Builders of model cars, aircraft and small robots need a digital position servo. It takes a pulse signal, turns an output shaft to the matching angle and holds it there against load. It is for users who have worn out or stripped the cheapest servos. It sells in the middle of the range, so cost matters, but not ahead of strength.

It drops into the standard-size servo bay and takes the horns that users already own. Rods are hooked as near as 15 mm from the shaft's centre. Work is intermittent: quick moves, with a stall of a second or two now and then. Dust and grit are normal; immersion is not. A three-wire lead ends in the usual receiver plug.

The maker builds small geared drives, 100,000 of this one a year. It has no gear hob finer than module 0.3 and cannot grind a bore as small as 2 mm.

| Item | Target or limit |
|---|---|
| Bay opening (given) | 41 x 21 mm, relieved at one end for the lead |
| Frame screws (given) | four M3 on 49 x 10 mm |
| Output axis (given) | on the centre line, 10 mm from the body's lead end |
| Horn (given) | 25 teeth, 5.9 mm across, M3 centre screw |
| Depth below the frame's face | 32 mm at most |
| Height above it, without horn | 20 mm at most |
| Stall torque at 6 V | 0.8 N m at least |
| 60 degrees, unloaded, at 6 V | 0.15 s at most |
| Travel | 160 degrees at least |
| Supply | 4.8 to 6 V, 3 A sustained at most |
| Mass with lead | 70 g at most |
| Air | 0 to 50 °C, dusty |

## Design

**Torque, speed and the pull of the rod**

I rate the shaft at 0.92 N m, which leaves some margin over the 0.8 N m asked. With a rod at 15 mm, that is 0.92 / 0.015 = 61 N sideways on the spline.

A bought brushed motor, 16 mm across and 16.5 mm long, fits upright in the body. At 6 V it runs at 14,000 rpm and stalls with 10.7 mN m at 2.7 A. I limit the current to 2.4 A, which leaves 10.7 x 2.4 / 2.7 = 9.5 mN m.

Allowing 90% for each of four meshes, the train passes about 66%. The torque target then needs a ratio of at least 0.8 / (0.0095 x 0.66) = 128. The speed target is 400 degrees a second, or 67 rpm, which allows at most 210. I choose 160.3.

**Why four meshes, folded onto two pins**

Three meshes would be cheaper. But the output axis is 10 mm from the body's end, so inside a 1 mm wall the last wheel is limited to 9 mm radius. At module 0.5 that is 34 teeth, or 2.8:1 on a 12-tooth pinion. At 73% efficiency the other two meshes would need about 6.4:1 each. That means 77-tooth wheels, 23 mm across at module 0.3, in a room 19 mm wide at the most.

Four meshes fit: 12:48 and 12:52 at module 0.3, 11:37 at 0.4 and 12:33 at 0.5. Strung out in a row, their centre distances add up to 39.5 mm. A 40.5 mm body has only about 40.5 - 10 - 9.3 = 21.2 mm between motor and output. So the train folds. The second and third meshes share a centre distance of 9.6 mm, and the gears go from a centre pin to an end pin and back.

The end pin then lies only 0.6 mm from the motor's axis. It can't run down past the motor pinion, so it stands on a hood over it. The second wheel has a hollow hub that turns round this hood.

**Teeth that survive a stall**

The last mesh carries 0.92 / 0.00825 = 112 N on a 4.8 mm face. With a form factor of 0.4, the root stress is 112 / (4.8 x 0.5 x 0.4) = 117 MPa. A moulded acetal wheel, the cheap choice, yields at about 65 MPa. The wheels are therefore 7075-T6 aluminium, hobbed and hard anodised against wear.

The three pinions on the pins are 42CrMo4 bar, bought at 30 HRC and left so. Case hardening would call for grinding the 2 mm bores afterwards, which the shop can't do. Each pinion's teeth are turned down at one end, and this stub is pressed into a broached hole of the same outline. The teeth carry the torque, not friction alone. The motor pinion sees only 5 N at its teeth and is brass.

The pins stand in mouldings whose centres scatter by about 0.1 mm. I thin the teeth for this and for the coat's growth, and accept some play at the horn.

**Holding the output shaft**

The two output bearings are 10.6 mm apart, and the rod pulls 5.6 mm above the upper one. Rod and gear together load the pair with about 180 N. Plain holes at a friction of 0.2 would lose 180 x 0.003 x 0.2 = 0.11 N m, an eighth of the torque, and would wear in grit. I use two shielded 6 x 10 x 3 mm ball bearings.

The upper one sits in the top cover. The lower one works inside out: its inner ring sits on a hollow spigot and its outer ring turns with the output wheel. The potentiometer's shaft comes up through the spigot and reads the output directly, so gear play doesn't falsify the reading.

The spline's pitch equals about module 0.22, too fine for the shop's hobs. The shaft is therefore a separate piece in 420 stainless steel, metal injection moulded with its spline. It is pressed into the wheel on two flats.

A 2 mm spring pin in the wheel meets buttresses in the top cover at 95 degrees each way. The potentiometer turns 220 degrees, so it never reaches its own end. A stall on the stop puts 0.92 / 0.0055 = 167 N on the pin.

**A case that takes heat from the motor**

A stall draws 6 x 2.4 = 14.4 W. An all-nylon case would cost less, but nylon conducts several hundred times worse than aluminium. The middle case is a 6063 extrusion, 15.5 mm high, with a cradle bored to leave 0.05 mm round the motor. It is sawn, faced, rebated and anodised.

An extrusion has one section all the way up, so it can't carry gear seats. Those go into a separate deck, moulded like both covers in PA6-GF30. At 100,000 a year the moulds pay, and draft and cored bosses are what they ask. Four 2 x 28 mm screws run from the bottom cover through the case and past the deck, and form their threads in the top cover.

**Board and bought parts**

The 30 x 16 mm board lies under the motor, soldered to its tags. Its other end sits on two pegged posts of the deck. It is to carry a controller and a four-transistor bridge with heavy copper. The model holds only the bare board and its fuse so far, so this circuit has still to be laid out. If the bridge shorts, only the lead's own resistance limits the current, and that could start a fire. A 3 A slow-blow chip fuse therefore sits between lead and bridge. Motor, potentiometer, fuse, bearings, hardened pins, spring pin, screws and lead are bought. The lead meets the brief: its three wires end in a three-way receiver plug at 2.54 mm.

The fuse has to carry the 2.4 A of a stall, so it can't end one. The motor's winding has 6 / 2.7 = 2.2 ohms, and a jammed rod would keep 2.4² x 2.2 = 13 W in it. I set the firmware's cut-back at 0.6 A once a stall has lasted 3 s, until the shaft reaches the angle asked for. That leaves 0.6² x 2.2 = 0.8 W, and a quarter of the torque, 0.23 N m.

**Order of assembly**

1. Press the end pin into the deck and screw the potentiometer under it. Slide the first gear in sideways beneath the pin's socket, drop the centre pin through, and screw on the motor with its pinion.
2. Press the deck into the middle case. Fit the board with its lead and grommet.
3. Add the lower bearing, the second gear, the output set with the potentiometer at neutral, then the third gear. Grease them.
4. Close the top cover with its bearing. Lay the grommet in its notch, fit the bottom cover and drive the screws.

**Check against the brief**

- **Bay opening:** met. The body is at most 40.7 x 20.4 mm, at the ears, in an opening of 41 x 21 mm.
- **Frame screws:** met. The oblong holes lie on 49.5 x 9.5 mm, but M3 screws on 49 x 10 mm pass with 0.4 mm to spare.
- **Output axis and horn:** met. The axis is on the centre line, 10 mm from the lead end, and the spline has 25 teeth, 5.9 mm across, with an M3 thread.
- **Depth and height:** met, 27.6 mm below the frame's face (limit 32) and 16.9 mm above (limit 20).
- **Stall torque:** to be tested. The sum gives 1.0 N m, above the 0.92 N m I rate, so the current limit may need trimming; the target needs 52% through the train.
- **Speed:** to be tested. Steady running gives 0.115 s, without the time to accelerate.
- **Travel:** met, 190 degrees between stops for the 160 asked.
- **Supply:** to be tested at 4.8 V. The sustained current stays under 3 A: the limit is 2.4 A, and the bare motor takes 2.7 A at 6 V. The limit, the cut-back and the position loop are the work of firmware that is still to be written and that the model doesn't hold. Without the cut-back a jammed rod could cause a fire or burns, as the fuse carries a stall. Fuse and cut-back both have to be tested before release, and the servo will hold only 0.23 N m once the cut-back acts. Whether that is enough against a lasting load is still to be asked of the buyer.
- **Mass:** met, 62 g of the 70 allowed.
- **Air:** to be tested. I estimate 120 °C at the hottest transistor in air of 50 °C. Lapped rims and a close lip round the shaft are there against dust, but there is no gasket and the lip leaves 0.15 mm, so a dust test must show what gets in.
- **Cost at 100,000 a year:** not costed.

These weak spots remain:

- At stall the last flanks bear an estimated 800 to 850 MPa, close to first yield. That rules out constant stalls, and the teeth's life under repeated short ones isn't shown. It needs an endurance run, and a wider last pair if the flanks pit.
- About one mesh in a hundred may run tight, or some 4,000 servos a year, and the final current test must catch it. Before release the moulds' centres must be measured, then corrected or the teeth thinned further.
- The horn has an estimated 1.4 degrees of lost motion.
- Without power only friction and the motor's cogging hold the load.

design.py (build123d, millimetres) builds the pieces and their assembly, and ends with product, the parts list, where each made piece names the folder of its shop programs. Its other words: bodies: what moves as one, the first standing still; joins: how the copies of a body hold; joints: a tree, each at 0 in the pose drawn; stops: copies that meet at the end of a range; couples: gears, screws, belts and cables; cables: drawn only; order: each copy with the way it comes from, and how far; show: about six seconds of the product at work; yearly: how many are made in a year; spec: the ratings, loads, sizes and flows of such a product. Part 1 of 2:

FILE: design.py
"""Standard-size digital servo: four metal gear meshes, two ball bearings, aluminium middle case."""
import math
from collections import namedtuple

from build123d import *

# In the servo's own axes x runs toward the lead, and z from the bottom face toward the spline.

# Case
LENGTH, WIDTH, CORNER = 40.5, 20.2, 0.6
LOW_SEAM, HIGH_SEAM = 6, 21.5
DRAFT, EDGE_R, ROOT_R = 0.6, 0.2, 0.5
RIM, REBATE, REBATE_R, LIP_PLAY = 0.9, 0.8, 1.55, 0.1  # stepped rims
REGISTER_X, REGISTER_Y, REGISTER_W, CRUSH, LEAD_IN = 12.5, 4, 2, 0.04, 0.3  # tight pads that centre the deck in case and top cover
SCREW_X, SCREW_Y = 17.8, 7.65
SCREWS = [(i * SCREW_X, j * SCREW_Y) for i in (-1, 1) for j in (-1, 1)]
SCREW_D, SCREW_HEAD = 2, (3.5, 1.2)
SCREW_L, SCREW_HOLE, SCREW_PILOT = 28, 2.3, 1.7

# Bottom cover
BEVEL_H, BEVEL_IN = 2.5, 0.9
RECESS_X, RECESS_Y, RECESS_R, RECESS_H = 15.2, 5.1, 2.2, 1.3
DIMPLE_D, DIMPLE_FLAT, DIMPLE_H, PIT_D = 2.7, 1.9, 0.35, 0.9
FLOOR, TRAY_WALL, BOSS_R = 1.3, 1.75, 2.3
RIB_X, RIB_Y, RIB_T = 12.5, 6, 0.8
SUMP_X, SUMP_L, SUMP_W, SUMP_FLOOR = 8.5, 9.6, 10.6, 1

# Middle case
CASE_H = HIGH_SEAM - LOW_SEAM
CASE_WALL, CRADLE_GAP, CHANNEL_SLIT, CRADLE_PLAY = 1.3, 11, 1.4, 0.05

# Top cover
EAR_Z, EAR_T, EAR_SPAN, EAR_TIP_W, EAR_R = 27.6, 2.5, 57, 19.6, 2
FLARE = 0.12  # the cover is widest at its parting line, under the ears
MOUNT_X, MOUNT_Y, MOUNT_D, MOUNT_L = 49.5, 9.5, 4.3, 5  # the oblong holes pass M3 screws on the 49 x 10 of a standard-size servo bay
MOUNT_SLOT, MOUNT_BLEND = 2.5, 0.8
EAR_HOLE_X, EAR_HOLE_D, EAR_HOLE_DEEP = 25.5, 2.4, 1.6
SHOULDER_Z, SHOULDER_BEVEL = 36.3, 0.8
PAD_X, PAD_L, PAD_W, PAD_Z = -9, 12.8, 18.9, 38
DOME_D, DOME_Z = 19.3, 39
BRIDGE_W, COLLAR_D, COLLAR_Z, SOCKET_TOP = 18, 13, 40.5, 39.6
WALL, ROOF, CEILING_Z, CORNER_FILL, PILOT_Z = 1, 1.2, 35.3, 5.4, 35

# Involute gears; backlash is what each tooth is thinned by, and the wheels' hard coat takes up 0.025 of it
Gear = namedtuple("Gear", "module teeth angle shift backlash")
PINION_LASH = 0.01
FAST, LOADED = (20, 0.35, -0.45), (25, 0.2, -0.2)  # pressure angle, and the shifts of pinion and wheel; the fast wheels are cut deep to clear the roots
FAST_LASH, THIRD_LASH, OUTPUT_LASH = 0.065, 0.09, 0.09  # every mesh takes up the scatter of the moulded centres; the last one sets the horn's play


def mesh(module, pinion, wheel, angle, shift, wheel_shift, lash):
    """A pinion, its wheel and their centre distance."""
    return Gear(module, pinion, angle, shift, PINION_LASH), Gear(module, wheel, angle, wheel_shift, lash), module * (pinion + wheel) / 2


MOTOR_PINION, FIRST_WHEEL, MOTOR_CENTRES = mesh(0.3, 12, 48, *FAST, FAST_LASH)
FIRST_PINION, SECOND_WHEEL, PIN_CENTRES = mesh(0.3, 12, 52, *FAST, FAST_LASH)
SECOND_PINION, THIRD_WHEEL, _ = mesh(0.4, 11, 37, *LOADED, THIRD_LASH)
THIRD_PINION, OUTPUT_WHEEL, OUTPUT_CENTRES = mesh(0.5, 12, 33, *LOADED, OUTPUT_LASH)
RATIO = math.prod(w.teeth / p.teeth for p, w in [(MOTOR_PINION, FIRST_WHEEL), (FIRST_PINION, SECOND_WHEEL), (SECOND_PINION, THIRD_WHEEL), (THIRD_PINION, OUTPUT_WHEEL)])
OUTPUT_X = LENGTH / 2 - 10
CENTRE_X = OUTPUT_X - OUTPUT_CENTRES
END_X, MOTOR_X = CENTRE_X - PIN_CENTRES, CENTRE_X - MOTOR_CENTRES

# Levels of the train, each from its underside to its top
DECK_Z, DECK_RIM, HOOD_Z = HIGH_SEAM + 1.6, 2, 29.3
MOTOR_PINION_Z = 23, 25.4
FIRST_WHEEL_Z, FIRST_PINION_Z = (24.2, 25.2), (24, 27.5)
SECOND_WHEEL_Z, SECOND_HUB_Z, SECOND_PINION_Z = (25.8, 27.2), (30, 32.6), (29.4, 36.2)  # the hub clears the scar of the deck's gate
THIRD_WHEEL_Z, THIRD_PINION_Z = (33.3, 35.9), (27.6, 36.1)
OUTPUT_WHEEL_Z = 27.9, 32.7
END_FLOAT, PRESS = 0.1, 0.03  # the float is at each thrust face
THRUST_D, THRUST_H = 3, 0.2  # the plain ends of a pinion
FIRST_STUB = FIRST_WHEEL_Z[1] - FIRST_PINION_Z[0]
SECOND_STUB = SECOND_HUB_Z[1] - SECOND_PINION_Z[0]
THIRD_STUB = THIRD_PINION_Z[1] - THIRD_WHEEL_Z[0]
CUP_DEEP, CUP_H = (z - SECOND_WHEEL_Z[0] for z in SECOND_HUB_Z)

# Pins, bushes and hubs
PIN_D, PIN_BORE, CENTRE_PIN_L, END_PIN_L, END_PIN_Z = 2, 2.02, 16, 12, 26.5
PINION_BORE = 2.03  # still a running fit on the pins once the pressed wheel has closed it
BUSH_D, BUSH_BORE, BUSH_L, SOCKET_D, SOCKET_Z = 4, 2.01, 1.6, 6, SECOND_PINION_Z[1] + END_FLOAT
LOW_BUSH_Z, HIGH_BUSH_Z = FIRST_PINION_Z[0] - END_FLOAT - BUSH_L, THIRD_PINION_Z[1] + END_FLOAT
HOOD_D, CUP_BORE, CUP_D = 8, 8.5, 10.6
GEAR_ROOM, PIN_FLOAT, SEAT_PLAY = 0.3, 0.2, 0.05
HOOD_ROOF_Z = MOTOR_PINION_Z[1] + GEAR_ROOM
NYLON_PRESS, PIN_PRESS, SLIP = 0.05, 0.02, 0.01  # bearings and end pin are tight in the mouldings; the bearings slip on the machined faces

# Output
BEARING_BORE, BEARING_D, BEARING_W = 6, 10, 3  # MR106ZZ
INNER_RING_D, OUTER_RING_BORE = 6.9, 8.8
BEARING_SEAT, JOURNAL_D = BEARING_D + SLIP, BEARING_BORE - SLIP
LOW_BEARING_Z, HIGH_BEARING_Z, BEARING_FLOAT = 25.8, 36.4, 0.2
OUTPUT_HUB_D, NECK_D, RELIEF, LIP_GAP = 12.5, 6.6, 0.3, 0.15
FOOT_D, FOOT_FLATS, FOOT_PRESS, CORE_D, SHAFT_Z = 8.2, 6, 0.02, 3, LOW_BEARING_Z + BEARING_W + RELIEF
COUPLER_L, COUPLER_W, COUPLER_H, COUPLER_PRESS = 6.6, 4, 2.2, 0.06
COUPLER_WAIST, COUPLER_SLOT, GRIP_RIB_D, GRIP_RIB_PITCH, GRIP = 3.4, 5, 0.8, 1.5, 0.15
SPLINE_TEETH, SPLINE_D, SPLINE_ROOT, SPLINE_Z, SPLINE_CHAMFER = 25, 5.9, 5.3, (40.5, 44.5), 0.4  # 25T servo horn spline
HORN_THREAD, HORN_THREAD_L, HORN_DRILL, HORN_DRILL_L = 3, 5, 2.5, 6  # M3 horn screw
STOP_PIN_D, STOP_PIN_WALL, STOP_PIN_L, STOP_PIN_IN = 2, 0.4, 5, 2.6
TRAVEL, STOP_R, STOP_L, STOP_GAP, STOP_Z = 95, 5.5, 2.8, 10.2, OUTPUT_WHEEL_Z[1] + BEARING_FLOAT + GEAR_ROOM
OUTPUT_TEETH = [round(z - LOW_BEARING_Z, 3) for z in OUTPUT_WHEEL_Z]
FOOT_L, SHAFT_L = OUTPUT_WHEEL_Z[1] - SHAFT_Z, SPLINE_Z[1] - SHAFT_Z
JOURNAL = HIGH_BEARING_Z - BEARING_FLOAT - SHAFT_Z, SPLINE_Z[0] - SHAFT_Z

# Motor, potentiometer and board
MOTOR_D, MOTOR_L, MOTOR_BOSS_D, MOTOR_BOSS_H, MOTOR_SHAFT = 16, 16.5, 5.5, 1, 2
MOTOR_SCREW_Y, MOTOR_SCREW_D, MOTOR_SCREW_L, MOTOR_SCREW_HEAD, MOTOR_SCREW_HOLE, MOTOR_THREAD_L = 6, 1.6, 3, (3.2, 1.3), 1.8, 2.2
TAG_Y, TAG_W, TAG_T, TAG_L, TAG_HOLE = 5.5, 1.2, 0.3, 2.2, 1.5
POT_D, POT_H, POT_SHAFT, POT_BLADE, POT_TAB_W, POT_LUG_X, POT_LUG_L = 12, 5, 3, 1.6, 7, 7.2, 7
POT_SCREW_L, POT_SCREW_HEAD, POT_CLAMP = 5, (6, 1.2), 0.1  # the potentiometer stands proud of its screw's boss
POT_SCREW = Vector(OUTPUT_X, 0) + Vector(8, 0).rotate(Axis.Z, 145)
BOARD_L, BOARD_W, BOARD_R, BOARD_T, BOARD_Z = 30, 16, 1, 0.8, 4.6
POSTS, POST_D, PEG_D, PEG_HOLE = [(13.5, k * 6.6) for k in (-1, 1)], 2.4, 1.2, 1.3
FUSE_X, FUSE_L, FUSE_W, FUSE_T = 1.5, 3.2, 1.6, 0.6  # chip size 1206, between lead and bridge
VOLTS, STALL_AMPS, STALL_TORQUE, HORN_R = 6, 2.4, 0.92, 15  # the board limits the current; N m at the spline, and the horn's arm
MOTOR_AMPS, MOTOR_TORQUE = 2.7, 10.7  # the bare motor at stall, N mm
HOLE_PITCH, WIRE_HOLE = 2, 0.8
TAGS = [(MOTOR_X, k * TAG_Y) for k in (-1, 1)]
LEAD_HOLES = [(13.2, k * HOLE_PITCH) for k in (-1, 0, 1)]
POT_HOLES = [(7.8 + k * HOLE_PITCH, 6.4) for k in (-1, 0, 1)]

# Grommet, lead and plug
LEAD_Z, WIRE_D = 4.4, 1.2
LEAD_BORE = 3 * WIRE_D - 0.2, WIRE_D - 0.2  # grips the ribbon
SLEEVE_W, SLEEVE_H, SLEEVE_L = 5.5, 3.8, 5.7
NOTCH_W, NOTCH_H, SQUEEZE, FLANGE_T = 4.9, 2 * (LOW_SEAM - LEAD_Z), 0.3, 1.1  # the case pinches the grommet on the lead
PLUG_L, PLUG_W, PLUG_T, PLUG_PITCH = 14, 7.9, 2.6, 2.54  # three-way receiver plug

UP = Align.CENTER, Align.CENTER, Align.MIN
DOWN = Align.CENTER, Align.CENTER, Align.MAX


def level(z):
    return Plane.XY.offset(z)


def height(span):
    return round(span[1] - span[0], 3)


def tip_d(gear):
    return gear.module * (gear.teeth + 2 * gear.shift + 2)


def root_d(gear):
    return gear.module * (gear.teeth + 2 * gear.shift - 2.5)


def stub_d(pinion):
    """Where a pinion enters its wheel its teeth are turned down to this, and key it there."""
    return round(pinion.module * (pinion.teeth + 1), 1)


def toothed(gear, outside=None):
    """The outline of a gear with one tooth on +x."""
    angle, pitch = math.radians(gear.angle), gear.module * gear.teeth / 2
    base, root, tip = pitch * math.cos(angle), root_d(gear) / 2, (outside or tip_d(gear)) / 2
    thickness = gear.module * (math.pi / 2 + 2 * gear.shift * math.tan(angle)) - gear.backlash

    def flank(r, side):
        roll = math.acos(min(base / r, 1))
        half = thickness / 2 / pitch + math.tan(angle) - angle - math.tan(roll) + roll
        return Vector(r * math.cos(half), side * r * math.sin(half))

    foot, step = root + gear.module / 4, 360 / gear.teeth
    radii = [foot + (tip - foot) * k / 4 for k in range(5)]
    with BuildLine() as tooth:
        for side in (-1, 1):
            Spline(*[flank(r, side) for r in radii])
        RadiusArc(flank(tip, 1), flank(tip, -1), tip)
        ThreePointArc(flank(foot, 1), Vector(root, 0).rotate(Axis.Z, step / 2), flank(foot, -1).rotate(Axis.Z, step))
    return Face(Wire([edge.rotate(Axis.Z, k * step) for k in range(gear.teeth) for edge in tooth.edges()]))


def spline_corners():
    """The corners of the spline's serration."""
    tooth = [(SPLINE_ROOT, -0.42), (SPLINE_D, -0.1), (SPLINE_D, 0.1), (SPLINE_ROOT, 0.42)]
    return [Vector(d / 2, 0).rotate(Axis.Z, (k + part) * 360 / SPLINE_TEETH) for k in range(SPLINE_TEETH) for d, part in tooth]


def foot_outline(over=0):
    """The round with two flats by which the output shaft sits in its wheel; either way round, the coupler lies square to the stop pin."""
    with BuildSketch() as foot:
        Circle((FOOT_D + over) / 2)
        Rectangle(FOOT_FLATS + over, 2 * FOOT_D, mode=Mode.INTERSECT)
    return foot.sketch


def lip_outline():
    """What enters a rebate of the middle case, notched for the screws."""
    with BuildSketch() as lip:
        Rectangle(LENGTH - 2 * (RIM + LIP_PLAY), WIDTH - 2 * (RIM + LIP_PLAY))
        with GridLocations(2 * SCREW_X + SCREW_HOLE, 2 * SCREW_Y + SCREW_HOLE, 2, 2):
            RectangleRounded(2 * SCREW_HOLE + 0.2, 2 * SCREW_HOLE + 0.2, SCREW_HOLE / 2, mode=Mode.SUBTRACT)
    return lip.sketch


def make_bottom_cover():
    lip_z = LOW_SEAM + REBATE - 0.1
    with BuildPart() as cover:
        with BuildSketch(level(LOW_SEAM)):
            RectangleRounded(LENGTH, WIDTH, CORNER)
        extrude(amount=BEVEL_H - LOW_SEAM, taper=DRAFT)
        with BuildSketch():
            RectangleRounded(LENGTH - 2 * BEVEL_IN, WIDTH - 2 * BEVEL_IN, CORNER)
        add(cover.faces().sort_by(Axis.Z)[0])
        loft(ruled=True)
        with BuildSketch(level(LOW_SEAM)):
            add(lip_outline())
        extrude(amount=lip_z - LOW_SEAM)
        with BuildSketch(level(lip_z)):  # room for the board between the screw bosses
            Rectangle(LENGTH - 2 * TRAY_WALL, WIDTH - 2 * TRAY_WALL)
            with Locations(*SCREWS):
                RectangleRounded(2 * BOSS_R, 2 * BOSS_R, BOSS_R - 0.5, mode=Mode.SUBTRACT)
        extrude(amount=RECESS_H + ROOF - lip_z, taper=DRAFT, mode=Mode.SUBTRACT)
        with BuildSketch(level(RECESS_H + ROOF)) as well:
            Rectangle(LENGTH - 2 * TRAY_WALL - 1, 2 * (RECESS_Y - ROOF))
            Rectangle(2 * (RECESS_X - ROOF), WIDTH - 2 * TRAY_WALL - 1)
            fillet(well.vertices(), 1)
        extrude(amount=FLOOR - RECESS_H - ROOF, mode=Mode.SUBTRACT)
        fillet(cover.edges().filter_by_position(Axis.Z, FLOOR - 0.01, FLOOR + 0.01), ROOT_R)
        with BuildSketch(level(FLOOR)):  # the floor is sunk under the controller and the bulk capacitors
            with Locations((SUMP_X, 0)):
                RectangleRounded(SUMP_L, SUMP_W, 1)
        extrude(amount=SUMP_FLOOR - FLOOR, taper=45, mode=Mode.SUBTRACT)
        with BuildSketch(level(FLOOR)):  # ribs that press the board on the deck's posts
            with Locations(*[(RIB_X, k * (RIB_Y + WIDTH / 2 - RIM) / 2) for k in (-1, 1)]):
                Rectangle(RIB_T, WIDTH / 2 - RIM - RIB_Y)
        extrude(amount=BOARD_Z - BOARD_T + CRUSH - FLOOR)
        with BuildSketch():  # recesses for the screw heads
            with GridLocations(2 * RECESS_X + 10, 2 * RECESS_Y + 10, 2, 2):
                RectangleRounded(10, 10, RECESS_R)
        extrude(amount=RECESS_H, taper=3, mode=Mode.SUBTRACT)
        fillet(cover.edges().group_by(Axis.Z)[0], EDGE_R)
        with Locations(*SCREWS):
            Cylinder(SCREW_HOLE / 2, lip_z, align=UP, mode=Mode.SUBTRACT)
        Cone(DIMPLE_D / 2, DIMPLE_FLAT / 2, DIMPLE_H, align=UP, mode=Mode.SUBTRACT)
        Cylinder(PIT_D / 2, DIMPLE_H + 0.15, align=UP, mode=Mode.SUBTRACT)
        with BuildSketch(Plane.YZ.offset(LENGTH / 2)):  # notch for the grommet
            with Locations((0, LEAD_Z + NOTCH_H / 2)):
                RectangleRounded(NOTCH_W, 2 * NOTCH_H, 1)
        extrude(amount=-TRAY_WALL - 0.2, mode=Mode.SUBTRACT)
    return cover.part


def case_section(cradle_d):
    """The extruded section of the middle case: motor cradle, bay and four open screw channels."""
    inner_x, inner_y = LENGTH / 2 - CASE_WALL, WIDTH / 2 - CASE_WALL
    with BuildSketch() as bay:
        with Locations((MOTOR_X, 0)):
            Rectangle(inner_x - MOTOR_X, 2 * inner_y, align=(Align.MIN, Align.CENTER))
            Circle(MOTOR_D / 2 + CASE_WALL, mode=Mode.SUBTRACT)
        with Locations(*SCREWS):
            Rectangle(2 * BOSS_R, 2 * BOSS_R, mode=Mode.SUBTRACT)
        fillet(bay.vertices(), 0.8)
    with BuildSketch() as section:
        RectangleRounded(LENGTH, WIDTH, CORNER)
        add(bay.sketch, mode=Mode.SUBTRACT)
        with Locations((MOTOR_X, 0)):
            Circle(cradle_d / 2, mode=Mode.SUBTRACT)
        with Locations((-inner_x, 0)):
            RectangleRounded(MOTOR_X + inner_x, CRADLE_GAP, 0.4, align=(Align.MIN, Align.CENTER), mode=Mode.SUBTRACT)
        with Locations(*SCREWS):
            Circle(SCREW_HOLE / 2, mode=Mode.SUBTRACT)
        with GridLocations(2 * SCREW_X, 1, 2, 1):
            Rectangle(CHANNEL_SLIT, 2 * SCREW_Y, mode=Mode.SUBTRACT)
    return section.sketch


def make_middle_case():
    with BuildPart() as case:
        extrude(case_section(MOTOR_D + 2 * CRADLE_PLAY), CASE_H)
        with BuildSketch(level(0), level(CASE_H - REBATE)):
            RectangleRounded(LENGTH - 2 * RIM, WIDTH - 2 * RIM, REBATE_R)
        extrude(amount=REBATE, mode=Mode.SUBTRACT)
    return case.part


def pinion_room():
    """The hollow in the deck that centres the motor's boss and clears its pinion."""
    with BuildPart() as room:
        with BuildSketch(level(HIGH_SEAM)):
            with Locations((MOTOR_X, 0)):
                Circle(MOTOR_BOSS_D / 2 + SEAT_PLAY)
        extrude(amount=HOOD_ROOF_Z - HIGH_SEAM, taper=DRAFT)
    return room.part

def make_deck():
    under = HIGH_SEAM - REBATE
    with BuildPart() as deck:
        with BuildSketch(level(under)):
            add(lip_outline())
        extrude(amount=DECK_Z - under)
        with BuildSketch(level(under + LEAD_IN)) as pads:  # eight register pads, ramped into the case
            with GridLocations(2 * REGISTER_X, 1, 2, 1):
                Rectangle(REGISTER_W, WIDTH - 2 * (RIM - CRUSH))
            with GridLocations(1, 2 * REGISTER_Y, 1, 2):
                Rectangle(LENGTH - 2 * (RIM - CRUSH), REGISTER_W)
        extrude(amount=DECK_Z - under - LEAD_IN)
        extrude(pads.sketch, -LEAD_IN, taper=30)
        with BuildSketch(level(under)) as hollow:
            Rectangle(LENGTH - 2 * DECK_RIM, WIDTH - 2 * DECK_RIM)
            chamfer(hollow.vertices(), 4.8)
        extrude(amount=REBATE, mode=Mode.SUBTRACT)
        with BuildSketch(level(DECK_Z)):  # hood over the motor pinion, open toward the first wheel
            with Locations((END_X, 0)):
                Circle(HOOD_D / 2)
            with Locations((CENTRE_X, 0)):
                Circle(tip_d(FIRST_WHEEL) / 2 + GEAR_ROOM, mode=Mode.SUBTRACT)
        extrude(amount=HOOD_Z - DECK_Z, taper=DRAFT)
        with BuildSketch(level(HOOD_ROOF_Z)):  # the end pin's socket is a full round, and overhangs the first wheel
            with Locations((END_X, 0)):
                Circle(SOCKET_D / 2)
        extrude(amount=HOOD_Z - HOOD_ROOF_Z, taper=DRAFT)
        add(pinion_room(), mode=Mode.SUBTRACT)
        with Locations((END_X, 0, END_PIN_Z)):
            Cylinder((PIN_D - PIN_PRESS) / 2, HOOD_Z - END_PIN_Z, align=UP, mode=Mode.SUBTRACT)
        with Locations((CENTRE_X, 0, LOW_BUSH_Z)):  # seat of the centre bush
            Cylinder(SOCKET_D / 2, BUSH_L - 0.2, align=UP)
            Cylinder(BUSH_D / 2, BUSH_L, align=UP, mode=Mode.SUBTRACT)
        with BuildSketch(level(HIGH_SEAM)):  # potentiometer seat and its screw boss
            with Locations((OUTPUT_X, 0)):
                Circle(POT_D / 2 + ROOF)
                Rectangle(POT_D, POT_TAB_W + 2 * SEAT_PLAY, align=(Align.MIN, Align.CENTER), mode=Mode.SUBTRACT)
        extrude(amount=-POT_H / 2)
        with BuildSketch(level(HIGH_SEAM)):
            with Locations(POT_SCREW):
                Circle(BOSS_R)
        extrude(amount=POT_CLAMP - POT_H, taper=DRAFT)
        with Locations(*[(x, y, BOARD_Z) for x, y in POSTS]):  # posts whose pegs locate the board's free end
            Cone(POST_D / 2 - 0.2, POST_D / 2, HIGH_SEAM - BOARD_Z, align=UP)
            Cone(PEG_D / 2 - 0.05, PEG_D / 2, BOARD_T - 0.1, align=DOWN)
        with BuildSketch(level(HIGH_SEAM)):
            with Locations((OUTPUT_X, 0)):
                Circle(POT_D / 2 + SEAT_PLAY)
        extrude(amount=-POT_H, taper=-DRAFT, mode=Mode.SUBTRACT)
        with Locations(POT_SCREW + (0, 0, HIGH_SEAM - POT_H)):
            Cylinder(SCREW_PILOT / 2, POT_SCREW_L + 0.7, align=UP, mode=Mode.SUBTRACT)
        with Locations((OUTPUT_X, 0, HIGH_SEAM)):  # output boss with the spigot of the lower bearing
            Cone(INNER_RING_D / 2 + 0.1, INNER_RING_D / 2, LOW_BEARING_Z - HIGH_SEAM, align=UP)
            Cylinder((BEARING_BORE + NYLON_PRESS) / 2, LOW_BEARING_Z + BEARING_W - 0.1 - HIGH_SEAM, align=UP)
            chamfer(deck.edges(Select.LAST).sort_by(Axis.Z)[-1], LEAD_IN)
            Cone(POT_SHAFT / 2 + 0.3, POT_SHAFT / 2 + 0.2, LOW_BEARING_Z + BEARING_W - HIGH_SEAM, align=UP, mode=Mode.SUBTRACT)
        roots = deck.edges().filter_by_position(Axis.Z, DECK_Z - 0.01, DECK_Z + 0.01).filter_by(GeomType.CIRCLE)
        fillet([edge for edge in roots if edge.is_closed], ROOT_R)
        with Locations(*[(MOTOR_X, k * MOTOR_SCREW_Y, HIGH_SEAM) for k in (-1, 1)]):
            Cylinder(MOTOR_SCREW_HOLE / 2, DECK_Z - HIGH_SEAM, align=UP, mode=Mode.SUBTRACT)
    return deck.part

def make_top_cover():
    stop_x = OUTPUT_X + STOP_R * math.cos(math.radians(TRAVEL)) - STOP_PIN_D / 2
    seat_z = DECK_Z - CRUSH
    with BuildPart() as cover:
        with BuildSketch(level(EAR_Z)):
            RectangleRounded(LENGTH + 2 * FLARE, WIDTH + 2 * FLARE, CORNER)
        extrude(amount=SHOULDER_Z - EAR_Z, taper=DRAFT)
        fillet(cover.edges().group_by(Axis.Z)[-1], EDGE_R)
        with Locations(Pos(-LENGTH / 2, 0, SHOULDER_Z) * Rot(0, 45, 0)):  # bevel at the motor end
            Box(SHOULDER_BEVEL, 2 * WIDTH, SHOULDER_BEVEL, mode=Mode.SUBTRACT)
        with BuildSketch(level(EAR_Z)) as ears:
            for way in (-90, 90):
                with Locations(Rot(0, 0, way) * Pos(0, LENGTH / 2 - CORNER)):
                    reach, root = (EAR_SPAN - LENGTH) / 2 + CORNER, WIDTH / 2 + FLARE
                    Polygon((-root, 0), (root, 0), (EAR_TIP_W / 2, reach), (-EAR_TIP_W / 2, reach), align=None)
            fillet([v for v in ears.vertices() if abs(v.X) > MOUNT_X / 2], EAR_R)
        extrude(amount=EAR_T, taper=1)
        with BuildSketch(level(HIGH_SEAM)):  # skirt
            RectangleRounded(LENGTH, WIDTH, CORNER)
        extrude(amount=EAR_Z - HIGH_SEAM, taper=-DRAFT)
        with BuildSketch(level(EAR_Z)) as mounts:
            with GridLocations(MOUNT_X, MOUNT_Y, 2, 2):
                SlotOverall(MOUNT_L, MOUNT_D)
            with GridLocations(MOUNT_X + MOUNT_L, MOUNT_Y, 2, 2):
                Rectangle(MOUNT_L, MOUNT_SLOT)
            fillet([v for v in mounts.vertices() if MOUNT_X / 2 + 1 < abs(v.X) < EAR_SPAN / 2], MOUNT_BLEND)
        extrude(amount=EAR_T, mode=Mode.SUBTRACT)
        with Locations((-EAR_HOLE_X, 0, EAR_Z), (EAR_HOLE_X, 0, EAR_Z)):
            Cylinder(EAR_HOLE_D / 2, EAR_HOLE_DEEP, align=UP, mode=Mode.SUBTRACT)
        with BuildSketch(level(SHOULDER_Z)):  # raised roof
            with Locations((PAD_X, 0)):
                RectangleRounded(PAD_L, PAD_W, CORNER)
                Rectangle(OUTPUT_X - PAD_X, BRIDGE_W, align=(Align.MIN, Align.CENTER))
        extrude(amount=PAD_Z - SHOULDER_Z, taper=1)
        with Locations((OUTPUT_X, 0, SHOULDER_Z)):
            Cone(DOME_D / 2, DOME_D / 2 - 0.05, DOME_Z - SHOULDER_Z, align=UP)
            Cone(COLLAR_D / 2 + 0.2, COLLAR_D / 2, COLLAR_Z - SHOULDER_Z, align=UP)
        with BuildSketch(level(HIGH_SEAM)):  # seat that centres and clamps the deck
            RectangleRounded(LENGTH - 2 * RIM, WIDTH - 2 * RIM, REBATE_R)
        extrude(amount=seat_z - HIGH_SEAM, mode=Mode.SUBTRACT)
        chamfer(cover.faces().sort_by(Axis.Z)[0].inner_wires()[0].edges(), EDGE_R)
        with BuildSketch(level(seat_z)) as room:  # gear room
            Rectangle(LENGTH - 2 * WALL, WIDTH - 2 * WALL)
            chamfer(room.vertices(), CORNER_FILL)
            fillet(room.vertices(), 2)
        extrude(amount=CEILING_Z - seat_z, taper=DRAFT, mode=Mode.SUBTRACT)
        fillet(cover.edges(Select.LAST).group_by(Axis.Z)[-1], ROOT_R)
        with BuildSketch(level(CEILING_Z)) as stops:  # buttresses that end the travel and bear the stall
            with Locations((stop_x - STOP_L / 2, 0)):
                Rectangle(STOP_L, WIDTH - 2 * WALL)
                Rectangle(STOP_L, STOP_GAP, mode=Mode.SUBTRACT)
        extrude(amount=STOP_Z - CEILING_Z, taper=DRAFT)
        with BuildSketch(level(CEILING_Z)):  # the roof is cored round the buttresses and clears the third wheel
            with Locations((PAD_X - PAD_L / 2 + ROOF, 0)):
                RectangleRounded(OUTPUT_X - PAD_X + PAD_L / 2 - ROOF, BRIDGE_W - 2 * ROOF, 1, align=(Align.MIN, Align.CENTER))
            with Locations((CENTRE_X, 0)):
                Circle(tip_d(THIRD_WHEEL) / 2 + GEAR_ROOM)
            add(stops.sketch_local, mode=Mode.SUBTRACT)
        extrude(amount=PAD_Z - ROOF - CEILING_Z, mode=Mode.SUBTRACT)
        with BuildSketch(level(CEILING_Z)):
            with Locations((OUTPUT_X, 0)):
                Circle(DOME_D / 2 - ROOF - 0.3)
            add(stops.sketch_local, mode=Mode.SUBTRACT)
        extrude(amount=DOME_Z - ROOF - CEILING_Z, mode=Mode.SUBTRACT)
        with Locations((END_X, 0, SOCKET_Z), (CENTRE_X, 0, SOCKET_Z)):  # sockets of the gear pins
            Cone(SOCKET_D / 2, SOCKET_D / 2 - 0.1, SOCKET_TOP - SOCKET_Z, align=UP)
        with Locations((CENTRE_X, 0, SOCKET_Z)):
            Cylinder(BUSH_D / 2, HIGH_BUSH_Z + BUSH_L - SOCKET_Z, align=UP, mode=Mode.SUBTRACT)
            Cylinder(BUSH_BORE / 2, LOW_BUSH_Z + CENTRE_PIN_L + PIN_FLOAT - SOCKET_Z, align=UP, mode=Mode.SUBTRACT)
        with Locations((END_X, 0, SOCKET_Z)):
            Cylinder(PIN_BORE / 2, END_PIN_Z + END_PIN_L + PIN_FLOAT - SOCKET_Z, align=UP, mode=Mode.SUBTRACT)
            chamfer(cover.edges(Select.LAST).sort_by(Axis.Z)[0], EDGE_R)
        with Locations((OUTPUT_X, 0, HIGH_BEARING_Z)):  # seat of the upper bearing
            Cylinder(BEARING_D / 2 + ROOF, DOME_Z - HIGH_BEARING_Z - 0.5, align=UP)
            Cylinder((BEARING_D - NYLON_PRESS) / 2, BEARING_W, align=UP, mode=Mode.SUBTRACT)
            chamfer(cover.edges(Select.LAST).sort_by(Axis.Z)[0], LEAD_IN)
            Cylinder(OUTER_RING_BORE / 2, BEARING_W + BEARING_FLOAT, align=UP, mode=Mode.SUBTRACT)
            Cylinder(BEARING_BORE / 2 + LIP_GAP, COLLAR_Z - HIGH_BEARING_Z, align=UP, mode=Mode.SUBTRACT)  # dust lip round the plain journal
        with BuildSketch(level(seat_z)):  # pilot holes of the case screws
            with Locations(*SCREWS):
                Circle(SCREW_PILOT / 2 + 0.03)
        extrude(amount=PILOT_Z - seat_z, taper=DRAFT, mode=Mode.SUBTRACT)
    return cover.part


def make_grommet():
    """The sleeve points along +x from the case's end face; the lead runs on the x axis."""
    with BuildPart() as grommet:
        with BuildSketch(Plane.YZ):
            RectangleRounded(SLEEVE_W, SLEEVE_H, 1.5)
        extrude(amount=SLEEVE_L, taper=1)
        chamfer(grommet.edges().group_by(Axis.X)[-1], 0.5, 0.9, reference=grommet.faces().sort_by(Axis.X)[-1])
        with BuildSketch(Plane.YZ):  # neck and inner flange
            RectangleRounded(NOTCH_W + SQUEEZE, NOTCH_H + SQUEEZE, 1.2)
        extrude(amount=-TRAY_WALL - 0.05)
        with BuildSketch(Plane.YZ.offset(-TRAY_WALL - 0.05)):
            RectangleRounded(NOTCH_W + 1.6, NOTCH_H + 0.6, 1)
        extrude(amount=-FLANGE_T)
        with BuildSketch(Plane.YZ):
            SlotOverall(*LEAD_BORE)
        extrude(amount=SLEEVE_L, both=True, mode=Mode.SUBTRACT)
    return grommet.part


def make_motor_pinion():
    with BuildPart() as pinion:
        extrude(toothed(MOTOR_PINION), height(MOTOR_PINION_Z))
        Cylinder(MOTOR_SHAFT / 2, height(MOTOR_PINION_Z), align=UP, mode=Mode.SUBTRACT)
    return pinion.part


def stub_pinion(gear, length, stub):
    """A pinion that runs on a gear pin; its keyed stub points down, and it ends in two plain thrust faces."""
    with BuildPart() as pinion:
        extrude(level(THRUST_H) * toothed(gear), length - 2 * THRUST_H)
        Cylinder(THRUST_D / 2, length, align=UP)
        with BuildSketch():
            Circle(tip_d(gear))
            Circle((stub_d(gear) + PRESS) / 2, mode=Mode.SUBTRACT)
        extrude(amount=stub, mode=Mode.SUBTRACT)
        Cylinder(PINION_BORE / 2, length, align=UP, mode=Mode.SUBTRACT)
    return pinion.part


def make_first_pinion():
    return stub_pinion(FIRST_PINION, height(FIRST_PINION_Z), FIRST_STUB)


def make_second_pinion():
    return stub_pinion(SECOND_PINION, height(SECOND_PINION_Z), SECOND_STUB)


def make_third_pinion():
    return stub_pinion(THIRD_PINION, height(THIRD_PINION_Z), THIRD_STUB)


def disc_wheel(gear, width, pinion):
    with BuildPart() as wheel:
        extrude(toothed(gear), width)
        extrude(toothed(pinion, stub_d(pinion)), width, mode=Mode.SUBTRACT)
    return wheel.part


def make_first_wheel():
    return disc_wheel(FIRST_WHEEL, height(FIRST_WHEEL_Z), FIRST_PINION)


def make_second_wheel():  # its hollow hub stands over the deck's hood
    with BuildPart() as wheel:
        extrude(toothed(SECOND_WHEEL), height(SECOND_WHEEL_Z))
        Cylinder(CUP_D / 2, CUP_H, align=UP)
        Cylinder(CUP_BORE / 2, CUP_DEEP, align=UP, mode=Mode.SUBTRACT)
        extrude(toothed(SECOND_PINION, stub_d(SECOND_PINION)), CUP_H, mode=Mode.SUBTRACT)
    return wheel.part


def make_third_wheel():
    return disc_wheel(THIRD_WHEEL, height(THIRD_WHEEL_Z), THIRD_PINION)


def make_output_wheel():
    with BuildPart() as wheel:
        with BuildSketch(level(OUTPUT_TEETH[0])):
            add(toothed(OUTPUT_WHEEL))
        extrude(amount=height(OUTPUT_TEETH))
        Cylinder(OUTPUT_HUB_D / 2, OUTPUT_TEETH[0], align=UP)
        Cylinder(BEARING_SEAT / 2, BEARING_W, align=UP, mode=Mode.SUBTRACT)  # seat of the lower bearing
        Cylinder(OUTER_RING_BORE / 2, BEARING_W + RELIEF, align=UP, mode=Mode.SUBTRACT)
        extrude(foot_outline(), OUTPUT_TEETH[1], mode=Mode.SUBTRACT)
        with Locations((STOP_R, 0, OUTPUT_TEETH[1])):
            Cylinder(STOP_PIN_D / 2, STOP_PIN_IN, align=DOWN, mode=Mode.SUBTRACT)
    return wheel.part


def make_output_shaft():  # a moulded piece of its own, as no hob is fine enough for the spline
    with BuildPart() as shaft:
        with Locations((0, 0, SHAFT_L)):
            Cylinder(JOURNAL_D / 2, SHAFT_L - FOOT_L, align=DOWN)
        chamfer(shaft.edges().sort_by(Axis.Z)[-1], SPLINE_CHAMFER)  # leads the horn on
        with BuildSketch(level(JOURNAL[1])):
            Circle(SPLINE_D)
            Polygon(*spline_corners(), align=None, mode=Mode.SUBTRACT)
        extrude(amount=SHAFT_L - JOURNAL[1], mode=Mode.SUBTRACT)
        with Locations((0, 0, FOOT_L)):  # the neck seats on the wheel, and takes a pull to the upper bearing
            Cone(NECK_D / 2 + 0.03, NECK_D / 2, JOURNAL[0] - FOOT_L, align=UP)
        with BuildPart() as foot:
            extrude(foot_outline(FOOT_PRESS), FOOT_L)
            chamfer(foot.edges().group_by(Axis.Z)[0], EDGE_R)
        with BuildSketch():  # pocket of the coupler, and the core above it
            SlotOverall(COUPLER_L, COUPLER_W, rotation=90)
        extrude(amount=COUPLER_H, mode=Mode.SUBTRACT)
        Cone(CORE_D / 2, CORE_D / 2 - 0.1, JOURNAL[0], align=UP, mode=Mode.SUBTRACT)
        with Locations((0, 0, SHAFT_L)):
            Cylinder(HORN_THREAD / 2, HORN_THREAD_L, align=DOWN, mode=Mode.SUBTRACT)
            Cylinder(HORN_DRILL / 2, HORN_DRILL_L, align=DOWN, mode=Mode.SUBTRACT)
    return shaft.part


def make_coupler():  # its ends are tight in the output shaft; its two free sides spring four crush ribs on the potentiometer's blade
    with BuildPart() as coupler:
        with BuildSketch():
            SlotOverall(COUPLER_L + COUPLER_PRESS, COUPLER_W + COUPLER_PRESS, rotation=90)
            Rectangle(COUPLER_WAIST, 2 * COUPLER_L, mode=Mode.INTERSECT)
            RectangleRounded(POT_BLADE + 2 * SEAT_PLAY, COUPLER_SLOT, 0.5, mode=Mode.SUBTRACT)
        extrude(amount=COUPLER_H)
        with BuildPart() as ribs:
            with GridLocations(POT_BLADE + GRIP_RIB_D - 2 * GRIP, GRIP_RIB_PITCH, 2, 2):
                Cylinder(GRIP_RIB_D / 2, COUPLER_H, align=UP)
            chamfer(ribs.edges().filter_by(GeomType.CIRCLE), LEAD_IN)
    return coupler.part


def ring(outside, bore, width):
    with BuildPart() as part:
        Cylinder(outside / 2, width, align=UP)
        Cylinder(bore / 2, width, align=UP, mode=Mode.SUBTRACT)
    return part.part


def make_pin_bush():
    return ring(BUSH_D, BUSH_BORE, BUSH_L)


def make_inner_ring():
    return ring(INNER_RING_D, BEARING_BORE, BEARING_W)


def make_outer_ring():
    with BuildPart() as outer:
        add(ring(BEARING_D, OUTER_RING_BORE, BEARING_W))
        with Locations((0, 0, 0.15)):
            add(ring(OUTER_RING_BORE, INNER_RING_D + 0.06, BEARING_W - 0.3))
    return outer.part


def make_stop_pin():  # a spring pin, as closed in its hole
    with BuildPart() as pin:
        add(ring(STOP_PIN_D, STOP_PIN_D - 2 * STOP_PIN_WALL, STOP_PIN_L))
        Box(STOP_PIN_D, 0.2, STOP_PIN_L, align=(Align.MAX, Align.CENTER, Align.MIN), mode=Mode.SUBTRACT)
    return pin.part


def make_pin(length):
    with BuildPart() as pin:
        Cylinder(PIN_D / 2, length, align=UP)
        chamfer(pin.edges().filter_by(GeomType.CIRCLE), 0.2)
    return pin.part


def make_motor():  # front face on z = 0
    with BuildPart() as motor:
        Cylinder(MOTOR_D / 2, MOTOR_L, align=DOWN)
        fillet(motor.edges().filter_by(GeomType.CIRCLE), 0.5)
        Cylinder(MOTOR_BOSS_D / 2, MOTOR_BOSS_H, align=UP)
        Cylinder(MOTOR_BOSS_D / 2, HIGH_SEAM - BOARD_Z, align=DOWN)  # the rear bearing spaces the board
        Cylinder(MOTOR_SHAFT / 2 + 0.02, 3 * MOTOR_L, mode=Mode.SUBTRACT)
        with GridLocations(1, 2 * MOTOR_SCREW_Y, 1, 2):
            Cylinder(MOTOR_SCREW_D / 2, MOTOR_THREAD_L, align=DOWN, mode=Mode.SUBTRACT)
        with Locations((0, -TAG_Y, -MOTOR_L), (0, TAG_Y, -MOTOR_L)):
            Box(TAG_W, TAG_T, TAG_L, align=DOWN)
    return motor.part


def make_motor_shaft():
    with BuildPart() as shaft:
        with Locations((0, 0, MOTOR_PINION_Z[1] - HIGH_SEAM)):
            Cylinder(MOTOR_SHAFT / 2, MOTOR_PINION_Z[1] - BOARD_Z - 0.2, align=DOWN)
            Cylinder((MOTOR_SHAFT + 0.02) / 2, height(MOTOR_PINION_Z), align=DOWN)
    return shaft.part


def make_potentiometer():  # front face on z = 0
    with BuildPart() as body:
        Cylinder(POT_D / 2, POT_H, align=DOWN)
        Box(POT_LUG_X + 0.6, POT_TAB_W, 1.6, align=(Align.MIN, Align.CENTER, Align.MAX))
        with Locations(*[(POT_LUG_X, k * HOLE_PITCH) for k in (-1, 0, 1)]):
            Box(TAG_T, TAG_W, POT_LUG_L, align=DOWN)
        Cylinder(POT_SHAFT / 2 + 0.03, POT_H - 1, align=DOWN, mode=Mode.SUBTRACT)
    return body.part

def make_potentiometer_shaft():
    tip = SHAFT_Z + COUPLER_H - PIN_FLOAT - HIGH_SEAM
    with BuildPart() as shaft:
        with Locations((0, 0, tip)):
            Cylinder(POT_SHAFT / 2, tip + POT_H - 1.1, align=DOWN)
            with GridLocations(POT_BLADE + POT_SHAFT, 1, 2, 1):
                Box(POT_SHAFT, POT_SHAFT, COUPLER_H + 0.1, align=DOWN, mode=Mode.SUBTRACT)
        chamfer(shaft.edges().group_by(Axis.Z)[-1], EDGE_R)
    return shaft.part


def make_board():  # it lies upside down, its parts toward the bottom cover
    with BuildPart() as board:
        with BuildSketch():
            RectangleRounded(BOARD_L, BOARD_W, BOARD_R)
            with Locations(*TAGS):
                Circle(TAG_HOLE / 2, mode=Mode.SUBTRACT)
            with Locations(*[(x, -y) for x, y in LEAD_HOLES + POT_HOLES]):
                Circle(WIRE_HOLE / 2, mode=Mode.SUBTRACT)
            with Locations(*POSTS):
                Circle(PEG_HOLE / 2, mode=Mode.SUBTRACT)
        extrude(amount=BOARD_T)
    return board.part


def make_fuse():  # soldered face on z = 0
    with BuildPart() as fuse:
        Box(FUSE_L, FUSE_W, FUSE_T, align=UP)
    return fuse.part


def make_screw(d, length, head_d, head_h):
    """A screw with a cross recess; the head bears on z = 0."""
    with BuildPart() as screw:
        Cylinder(head_d / 2, head_h, align=UP)
        fillet(screw.edges().sort_by(Axis.Z)[-1], 0.35)
        Cylinder(d / 2, length, align=DOWN)
        chamfer(screw.edges().sort_by(Axis.Z)[0], 0.15 * d)
        with BuildSketch(level(head_h)) as cross:
            Rectangle(1.35 * d, 0.4 * d)
            Rectangle(0.4 * d, 1.35 * d)
            fillet([v for v in cross.vertices() if abs(v.X) + abs(v.Y) < d / 2], 0.3 * d)
            fillet([v for v in cross.vertices() if abs(v.X) + abs(v.Y) > 0.85 * d], d / 8)
        with BuildSketch(level(0.1)):
            add(cross.sketch_local.scale(0.4))
        loft(ruled=True, mode=Mode.SUBTRACT)
    return screw.part


def make_plug():  # the wires enter at x = 0
    with BuildPart() as plug:
        Box(PLUG_L, PLUG_W, PLUG_T, align=(Align.MIN, Align.CENTER, Align.CENTER))
        chamfer(plug.edges().filter_by(Axis.X).group_by(Axis.Z)[-1], 0.5)
        with Locations(*[(PLUG_L, k * PLUG_PITCH) for k in (-1, 0, 1)]):
            Box(12, 0.9, 0.9, mode=Mode.SUBTRACT)
        with Locations(*[(PLUG_L / 2, k * PLUG_PITCH, PLUG_T / 2) for k in (-1, 0, 1)]):
            Box(3, 1.5, 0.8, mode=Mode.SUBTRACT)  # latch windows
    return plug.part


POSE = Pos(0, 0, WIDTH / 2 + FLARE) * Rot(-90, 0, 0)
AXIS = [0, 1, 0]
COIL_AT, COIL_R, COIL_PITCH = Vector(70, -26, WIRE_D / 2), 25, 5
PLUG_AT = Pos(COIL_AT.X - 8, COIL_AT.Y - 4, PLUG_T / 2) * Rot(0, 0, 90)
FIRST_TURN = 180 / FIRST_PINION.teeth  # these two turns set teeth into gaps
MOTOR_TURN = (180 / FIRST_WHEEL.teeth - FIRST_TURN) * FIRST_WHEEL.teeth / MOTOR_PINION.teeth


def at(x, z, y=0, turn=0, flip=False):
    return POSE * Pos(x, y, z) * Rot(0, 0, turn) * Rot(180 * flip, 0, 0)


def point(x, z, y=0):
    return list(at(x, z, y).position)

if __name__ == "__main__":
    bush, inner, outer = make_pin_bush(), make_inner_ring(), make_outer_ring()
    screw, motor_screw = make_screw(SCREW_D, SCREW_L, *SCREW_HEAD), make_screw(MOTOR_SCREW_D, MOTOR_SCREW_L, *MOTOR_SCREW_HEAD)
    assembly = Compound(children=[
        at(0, LOW_SEAM) * make_middle_case(),  # Middle case-1
        at(0, 0) * make_bottom_cover(),  # Bottom cover-1
        at(0, 0) * make_top_cover(),  # Top cover-1
        at(0, 0) * make_deck(),  # Deck-1
        at(LENGTH / 2, LEAD_Z) * make_grommet(),  # Grommet-1
        *[at(x, RECESS_H, y, 25 * k, flip=True) * screw for k, (x, y) in enumerate(SCREWS, 1)],  # Case screw
        at(MOTOR_X, HIGH_SEAM) * make_motor(),  # Motor-1
        at(MOTOR_X, HIGH_SEAM) * make_motor_shaft(),  # Motor shaft-1
        *[at(MOTOR_X, DECK_Z, k * MOTOR_SCREW_Y) * motor_screw for k in (-1, 1)],  # Motor screw
        at(MOTOR_X, MOTOR_PINION_Z[0], turn=MOTOR_TURN) * make_motor_pinion(),  # Motor pinion-1
        at(CENTRE_X, FIRST_WHEEL_Z[0], turn=FIRST_TURN) * make_first_wheel(),  # First wheel-1
        at(CENTRE_X, FIRST_PINION_Z[0], turn=FIRST_TURN) * make_first_pinion(),  # First pinion-1
        at(END_X, SECOND_WHEEL_Z[0]) * make_second_wheel(),  # Second wheel-1
        at(END_X, SECOND_PINION_Z[0]) * make_second_pinion(),  # Second pinion-1
        at(CENTRE_X, THIRD_WHEEL_Z[0]) * make_third_wheel(),  # Third wheel-1
        at(CENTRE_X, THIRD_PINION_Z[1], flip=True) * make_third_pinion(),  # Third pinion-1
        at(OUTPUT_X, LOW_BEARING_Z) * make_output_wheel(),  # Output wheel-1
        at(OUTPUT_X, SHAFT_Z) * make_output_shaft(),  # Output shaft-1
        at(OUTPUT_X, SHAFT_Z) * make_coupler(),  # Coupler-1
        at(OUTPUT_X + STOP_R, OUTPUT_WHEEL_Z[1] - STOP_PIN_IN) * make_stop_pin(),  # Stop pin-1
        at(CENTRE_X, LOW_BUSH_Z) * make_pin(CENTRE_PIN_L),  # Centre pin-1
        at(END_X, END_PIN_Z) * make_pin(END_PIN_L),  # End pin-1
        *[at(CENTRE_X, z) * bush for z in (LOW_BUSH_Z, HIGH_BUSH_Z)],  # Pin bush
        *[at(OUTPUT_X, z) * inner for z in (LOW_BEARING_Z, HIGH_BEARING_Z)],  # Bearing inner ring
        *[at(OUTPUT_X, z) * outer for z in (LOW_BEARING_Z, HIGH_BEARING_Z)],  # Bearing outer ring
        at(OUTPUT_X, HIGH_SEAM) * make_potentiometer(),  # Potentiometer-1
        at(OUTPUT_X, HIGH_SEAM) * make_potentiometer_shaft(),  # Potentiometer shaft-1
        at(POT_SCREW.X, HIGH_SEAM - POT_H, POT_SCREW.Y, flip=True) * make_screw(SCREW_D, POT_SCREW_L, *POT_SCREW_HEAD),  # Potentiometer screw-1
        at(0, BOARD_Z, flip=True) * make_board(),  # Board-1
        at(FUSE_X, BOARD_Z - BOARD_T, flip=True) * make_fuse(),  # Fuse-1
        PLUG_AT * make_plug(),  # Plug-1
    ])


def way(x, z, y=0):
    return [x, z, -y]


def lead_wire(k, colour):
    """One core of the 265 mm lead, from its hole in the board through the grommet to the plug."""
    y, end, (hole_x, hole_y) = k * WIRE_D, LENGTH / 2 + SLEEVE_L, LEAD_HOLES[k + 1]
    quarters = [Vector(0, 1).rotate(Axis.Z, -90 * i) for i in range(7)]
    coil = [(list(COIL_AT + out * (COIL_R - i * COIL_PITCH / 4 + y)), [round(out.Y), -round(out.X), 0]) for i, out in enumerate(quarters)]
    path = [(point(hole_x, BOARD_Z, hole_y), way(0, 1)),
            (point(hole_x + 1.6, BOARD_Z + 1.6, y), way(1, 0)),
            (point(LENGTH / 2 - TRAY_WALL - FLANGE_T, LEAD_Z, y), way(1, 0)),
            (point(end, LEAD_Z, y), way(1, 0)),
            (point(end + 4, LEAD_Z + 0.4 * y - 0.2, 0.9 * y - 0.5), way(1, -0.15)),
            (point(end + 9, LEAD_Z + 0.7 * y - 1.1, 0.7 * y - 0.3), way(1, -0.15, 0.15)),
            *coil,
            (list((PLUG_AT * Pos(0, k * PLUG_PITCH)).position), [0, 1, 0])]
    return {"d": WIRE_D, "finish": colour + " plastic", "through": [["frame", *station] for station in path]}


def pot_wire(k, colour):
    hole_x, hole_y = POT_HOLES[k + 1]
    return {"d": 0.9, "finish": colour + " plastic", "through": [
        ["frame", point(OUTPUT_X + POT_LUG_X, HIGH_SEAM - POT_LUG_L, k * HOLE_PITCH), way(0, -1)],
        ["frame", point(hole_x, BOARD_Z, hole_y), way(0, -1)]]}


def made(name, material, finish, **more):
    return {name: {"folder": name.lower().replace(" ", "_"), "material": material, "finish": finish, **more}}


def bought(name, sold_as, material, finish, grams, **more):
    return {name: {"bought": sold_as, "material": material, "finish": finish, "grams": grams, **more}}


def forming_thread(length):
    return [{"male": True, "d": SCREW_D, "pitch": -0.6, "from": [0, 0, 0], "to": [0, 0, -length]}]


def hinge(name, x, **more):
    return {"name": name, "type": "hinge", "on": "frame", "moves": name, "at": point(x, DECK_Z), "axis": AXIS, **more}


def gearing(follows, drive, wheel, pinion, between):
    return {"follows": follows, "drive": drive, "ratio": -pinion.teeth / wheel.teeth, "between": between}


def put(*copies, side=1, travel=25):
    """From the spline's side (1) or from the bottom cover's (-1)."""
    return {"put": list(copies), "from": way(0, side), "travel": travel}


def group(name, first, *steps):
    return {"group": name, "steps": [{"put": first}, *steps]}


NYLON, BLACK = "PA6-GF30", "#34353a plastic"
CASE_ALLOY, WHEEL_ALLOY, BRASS = "aluminium 6063-T6", "aluminium 7075-T6", "brass C360"
STEEL = "alloy steel 42CrMo4"  # pinions stay at the bar's 30 HRC, as a 2 mm bore can't be ground after a case
SHAFT_STEEL, ACETAL = "stainless steel 420", "acetal (POM)"
MOTOR = f"brushed DC servo motor 16 x 16.5, 6 V, 14000 rpm, stall {MOTOR_TORQUE} mN m at {MOTOR_AMPS} A, knurled shaft, two M1.6 holes"
POT = "servo potentiometer 12 mm, 5k linear, 220 deg, flatted shaft"
BEARING = "miniature ball bearing MR106ZZ, two shields, 6 x 10 x 3"

product = {
    "name": "Standard digital servo",
    "yearly": 100000,
    "pieces": {
        **made("Middle case", CASE_ALLOY, "#e23648 anodised aluminium"),
        **made("Bottom cover", NYLON, BLACK),
        **made("Top cover", NYLON, BLACK),
        **made("Deck", NYLON, BLACK),
        **made("Grommet", "TPE", "black rubber"),
        **made("Motor pinion", BRASS, "brass"),
        **made("First wheel", WHEEL_ALLOY, "grey anodised aluminium"),
        **made("Second wheel", WHEEL_ALLOY, "grey anodised aluminium"),
        **made("Third wheel", WHEEL_ALLOY, "grey anodised aluminium"),
        **made("Output wheel", WHEEL_ALLOY, "grey anodised aluminium"),
        **made("First pinion", STEEL, "steel"),
        **made("Second pinion", STEEL, "steel"),
        **made("Third pinion", STEEL, "steel"),
        **made("Output shaft", SHAFT_STEEL, "stainless steel"),
        **made("Coupler", ACETAL, "black plastic", flexible=True),
        **made("Pin bush", BRASS, "brass"),
        **made("Board", "FR4", "green"),
        **bought("Case screw", "thread-forming screw for plastics 2 x 28, pan head, cross recess", "steel", "blackened steel", 0.7, threads=forming_thread(SCREW_L)),
        **bought("Potentiometer screw", "thread-forming screw for plastics 2 x 5, washer head, cross recess", "steel", "zinc steel", 0.3, threads=forming_thread(POT_SCREW_L)),
        "Motor screw": {"bought": "ISO7045 M1.6x3"},
        **bought("Motor", MOTOR, "steel", "zinc steel", 15, threads=[
            {"male": False, "d": MOTOR_SCREW_D, "pitch": 0.35, "from": [0, y, 0], "to": [0, y, -MOTOR_THREAD_L]} for y in (-MOTOR_SCREW_Y, MOTOR_SCREW_Y)]),
        **bought("Motor shaft", MOTOR, "steel", "steel", 0.3),
        **bought("Potentiometer", POT, "plastic", "dark green plastic", 1.4),
        **bought("Potentiometer shaft", POT, "brass", "brass", 0.6),
        **bought("Bearing inner ring", BEARING, "steel", "steel", 0.21),
        **bought("Bearing outer ring", BEARING, "steel", "steel", 0.48),
        **bought("Centre pin", "hardened dowel pin 2 m6 x 16, steel, ISO 8734", "hardened steel, 60 HRC", "ground steel", 0.39),
        **bought("End pin", "hardened dowel pin 2 m6 x 12, steel, ISO 8734", "hardened steel, 60 HRC", "ground steel", 0.29),
        **bought("Stop pin", "slotted spring pin 2 x 5, spring steel, ISO 8752", "spring steel", "blackened steel", 0.08),
        **bought("Plug", "servo supply lead plug 6 V, 3 crimped sockets at 2.54 mm", "plastic", "black plastic", 0.6),
        **bought("Fuse", "slow-blow chip fuse 1206, 3 A", "FR4", "white plastic", 0.01),
    },
    "bodies": {
        "frame": ["Middle case-1"],
        "motor": ["Motor shaft-1", "Motor pinion-1"],
        "first": ["First wheel-1", "First pinion-1"],
        "second": ["Second wheel-1", "Second pinion-1"],
        "third": ["Third wheel-1", "Third pinion-1"],
        "output": ["Output wheel-1", "Output shaft-1", "Coupler-1", "Stop pin-1", "Bearing outer ring-1", "Bearing inner ring-2", "Potentiometer shaft-1"],
    },
    "joins": [
        ["Deck-1", "Middle case-1", "press"],
        ["End pin-1", "Deck-1", "press"],
        ["Board-1", "Motor-1", "solder"],
        ["Fuse-1", "Board-1", "solder"],
        ["Motor pinion-1", "Motor shaft-1", "press"],
        ["First wheel-1", "First pinion-1", "press"],
        ["Second wheel-1", "Second pinion-1", "press"],
        ["Third wheel-1", "Third pinion-1", "press"],
        ["Output wheel-1", "Output shaft-1", "press"],
        ["Stop pin-1", "Output wheel-1", "press"],
        ["Coupler-1", "Output shaft-1", "press"],
        ["Coupler-1", "Potentiometer shaft-1", "clamp"],
        ["Bearing inner ring-1", "Deck-1", "press"],
        ["Bearing outer ring-2", "Top cover-1", "press"],
        ["Deck-1", "Pin bush-1", "overmould"],
        ["Top cover-1", "Pin bush-2", "overmould"],
    ],
    "joints": [
        hinge("motor", MOTOR_X, range=[-TRAVEL * RATIO, TRAVEL * RATIO]),
        hinge("first", CENTRE_X),
        hinge("second", END_X),
        hinge("third", CENTRE_X),
        hinge("output", OUTPUT_X, range=[-TRAVEL, TRAVEL]),
    ],
    "couples": [
        gearing("first", "motor", FIRST_WHEEL, MOTOR_PINION, ["First wheel-1", "Motor pinion-1"]),
        gearing("second", "first", SECOND_WHEEL, FIRST_PINION, ["Second wheel-1", "First pinion-1"]),
        gearing("third", "second", THIRD_WHEEL, SECOND_PINION, ["Third wheel-1", "Second pinion-1"]),
        gearing("output", "third", OUTPUT_WHEEL, THIRD_PINION, ["Output wheel-1", "Third pinion-1"]),
    ],
    "stops": [{"joint": "output", "at": end, "between": ["Stop pin-1", "Top cover-1"]} for end in (-TRAVEL, TRAVEL)],
    "cables": [lead_wire(-1, "#f58a2e"), lead_wire(0, "#d8303c"), lead_wire(1, "#5a3a35"), pot_wire(-1, "red"), pot_wire(0, "yellow"), pot_wire(1, "black")],
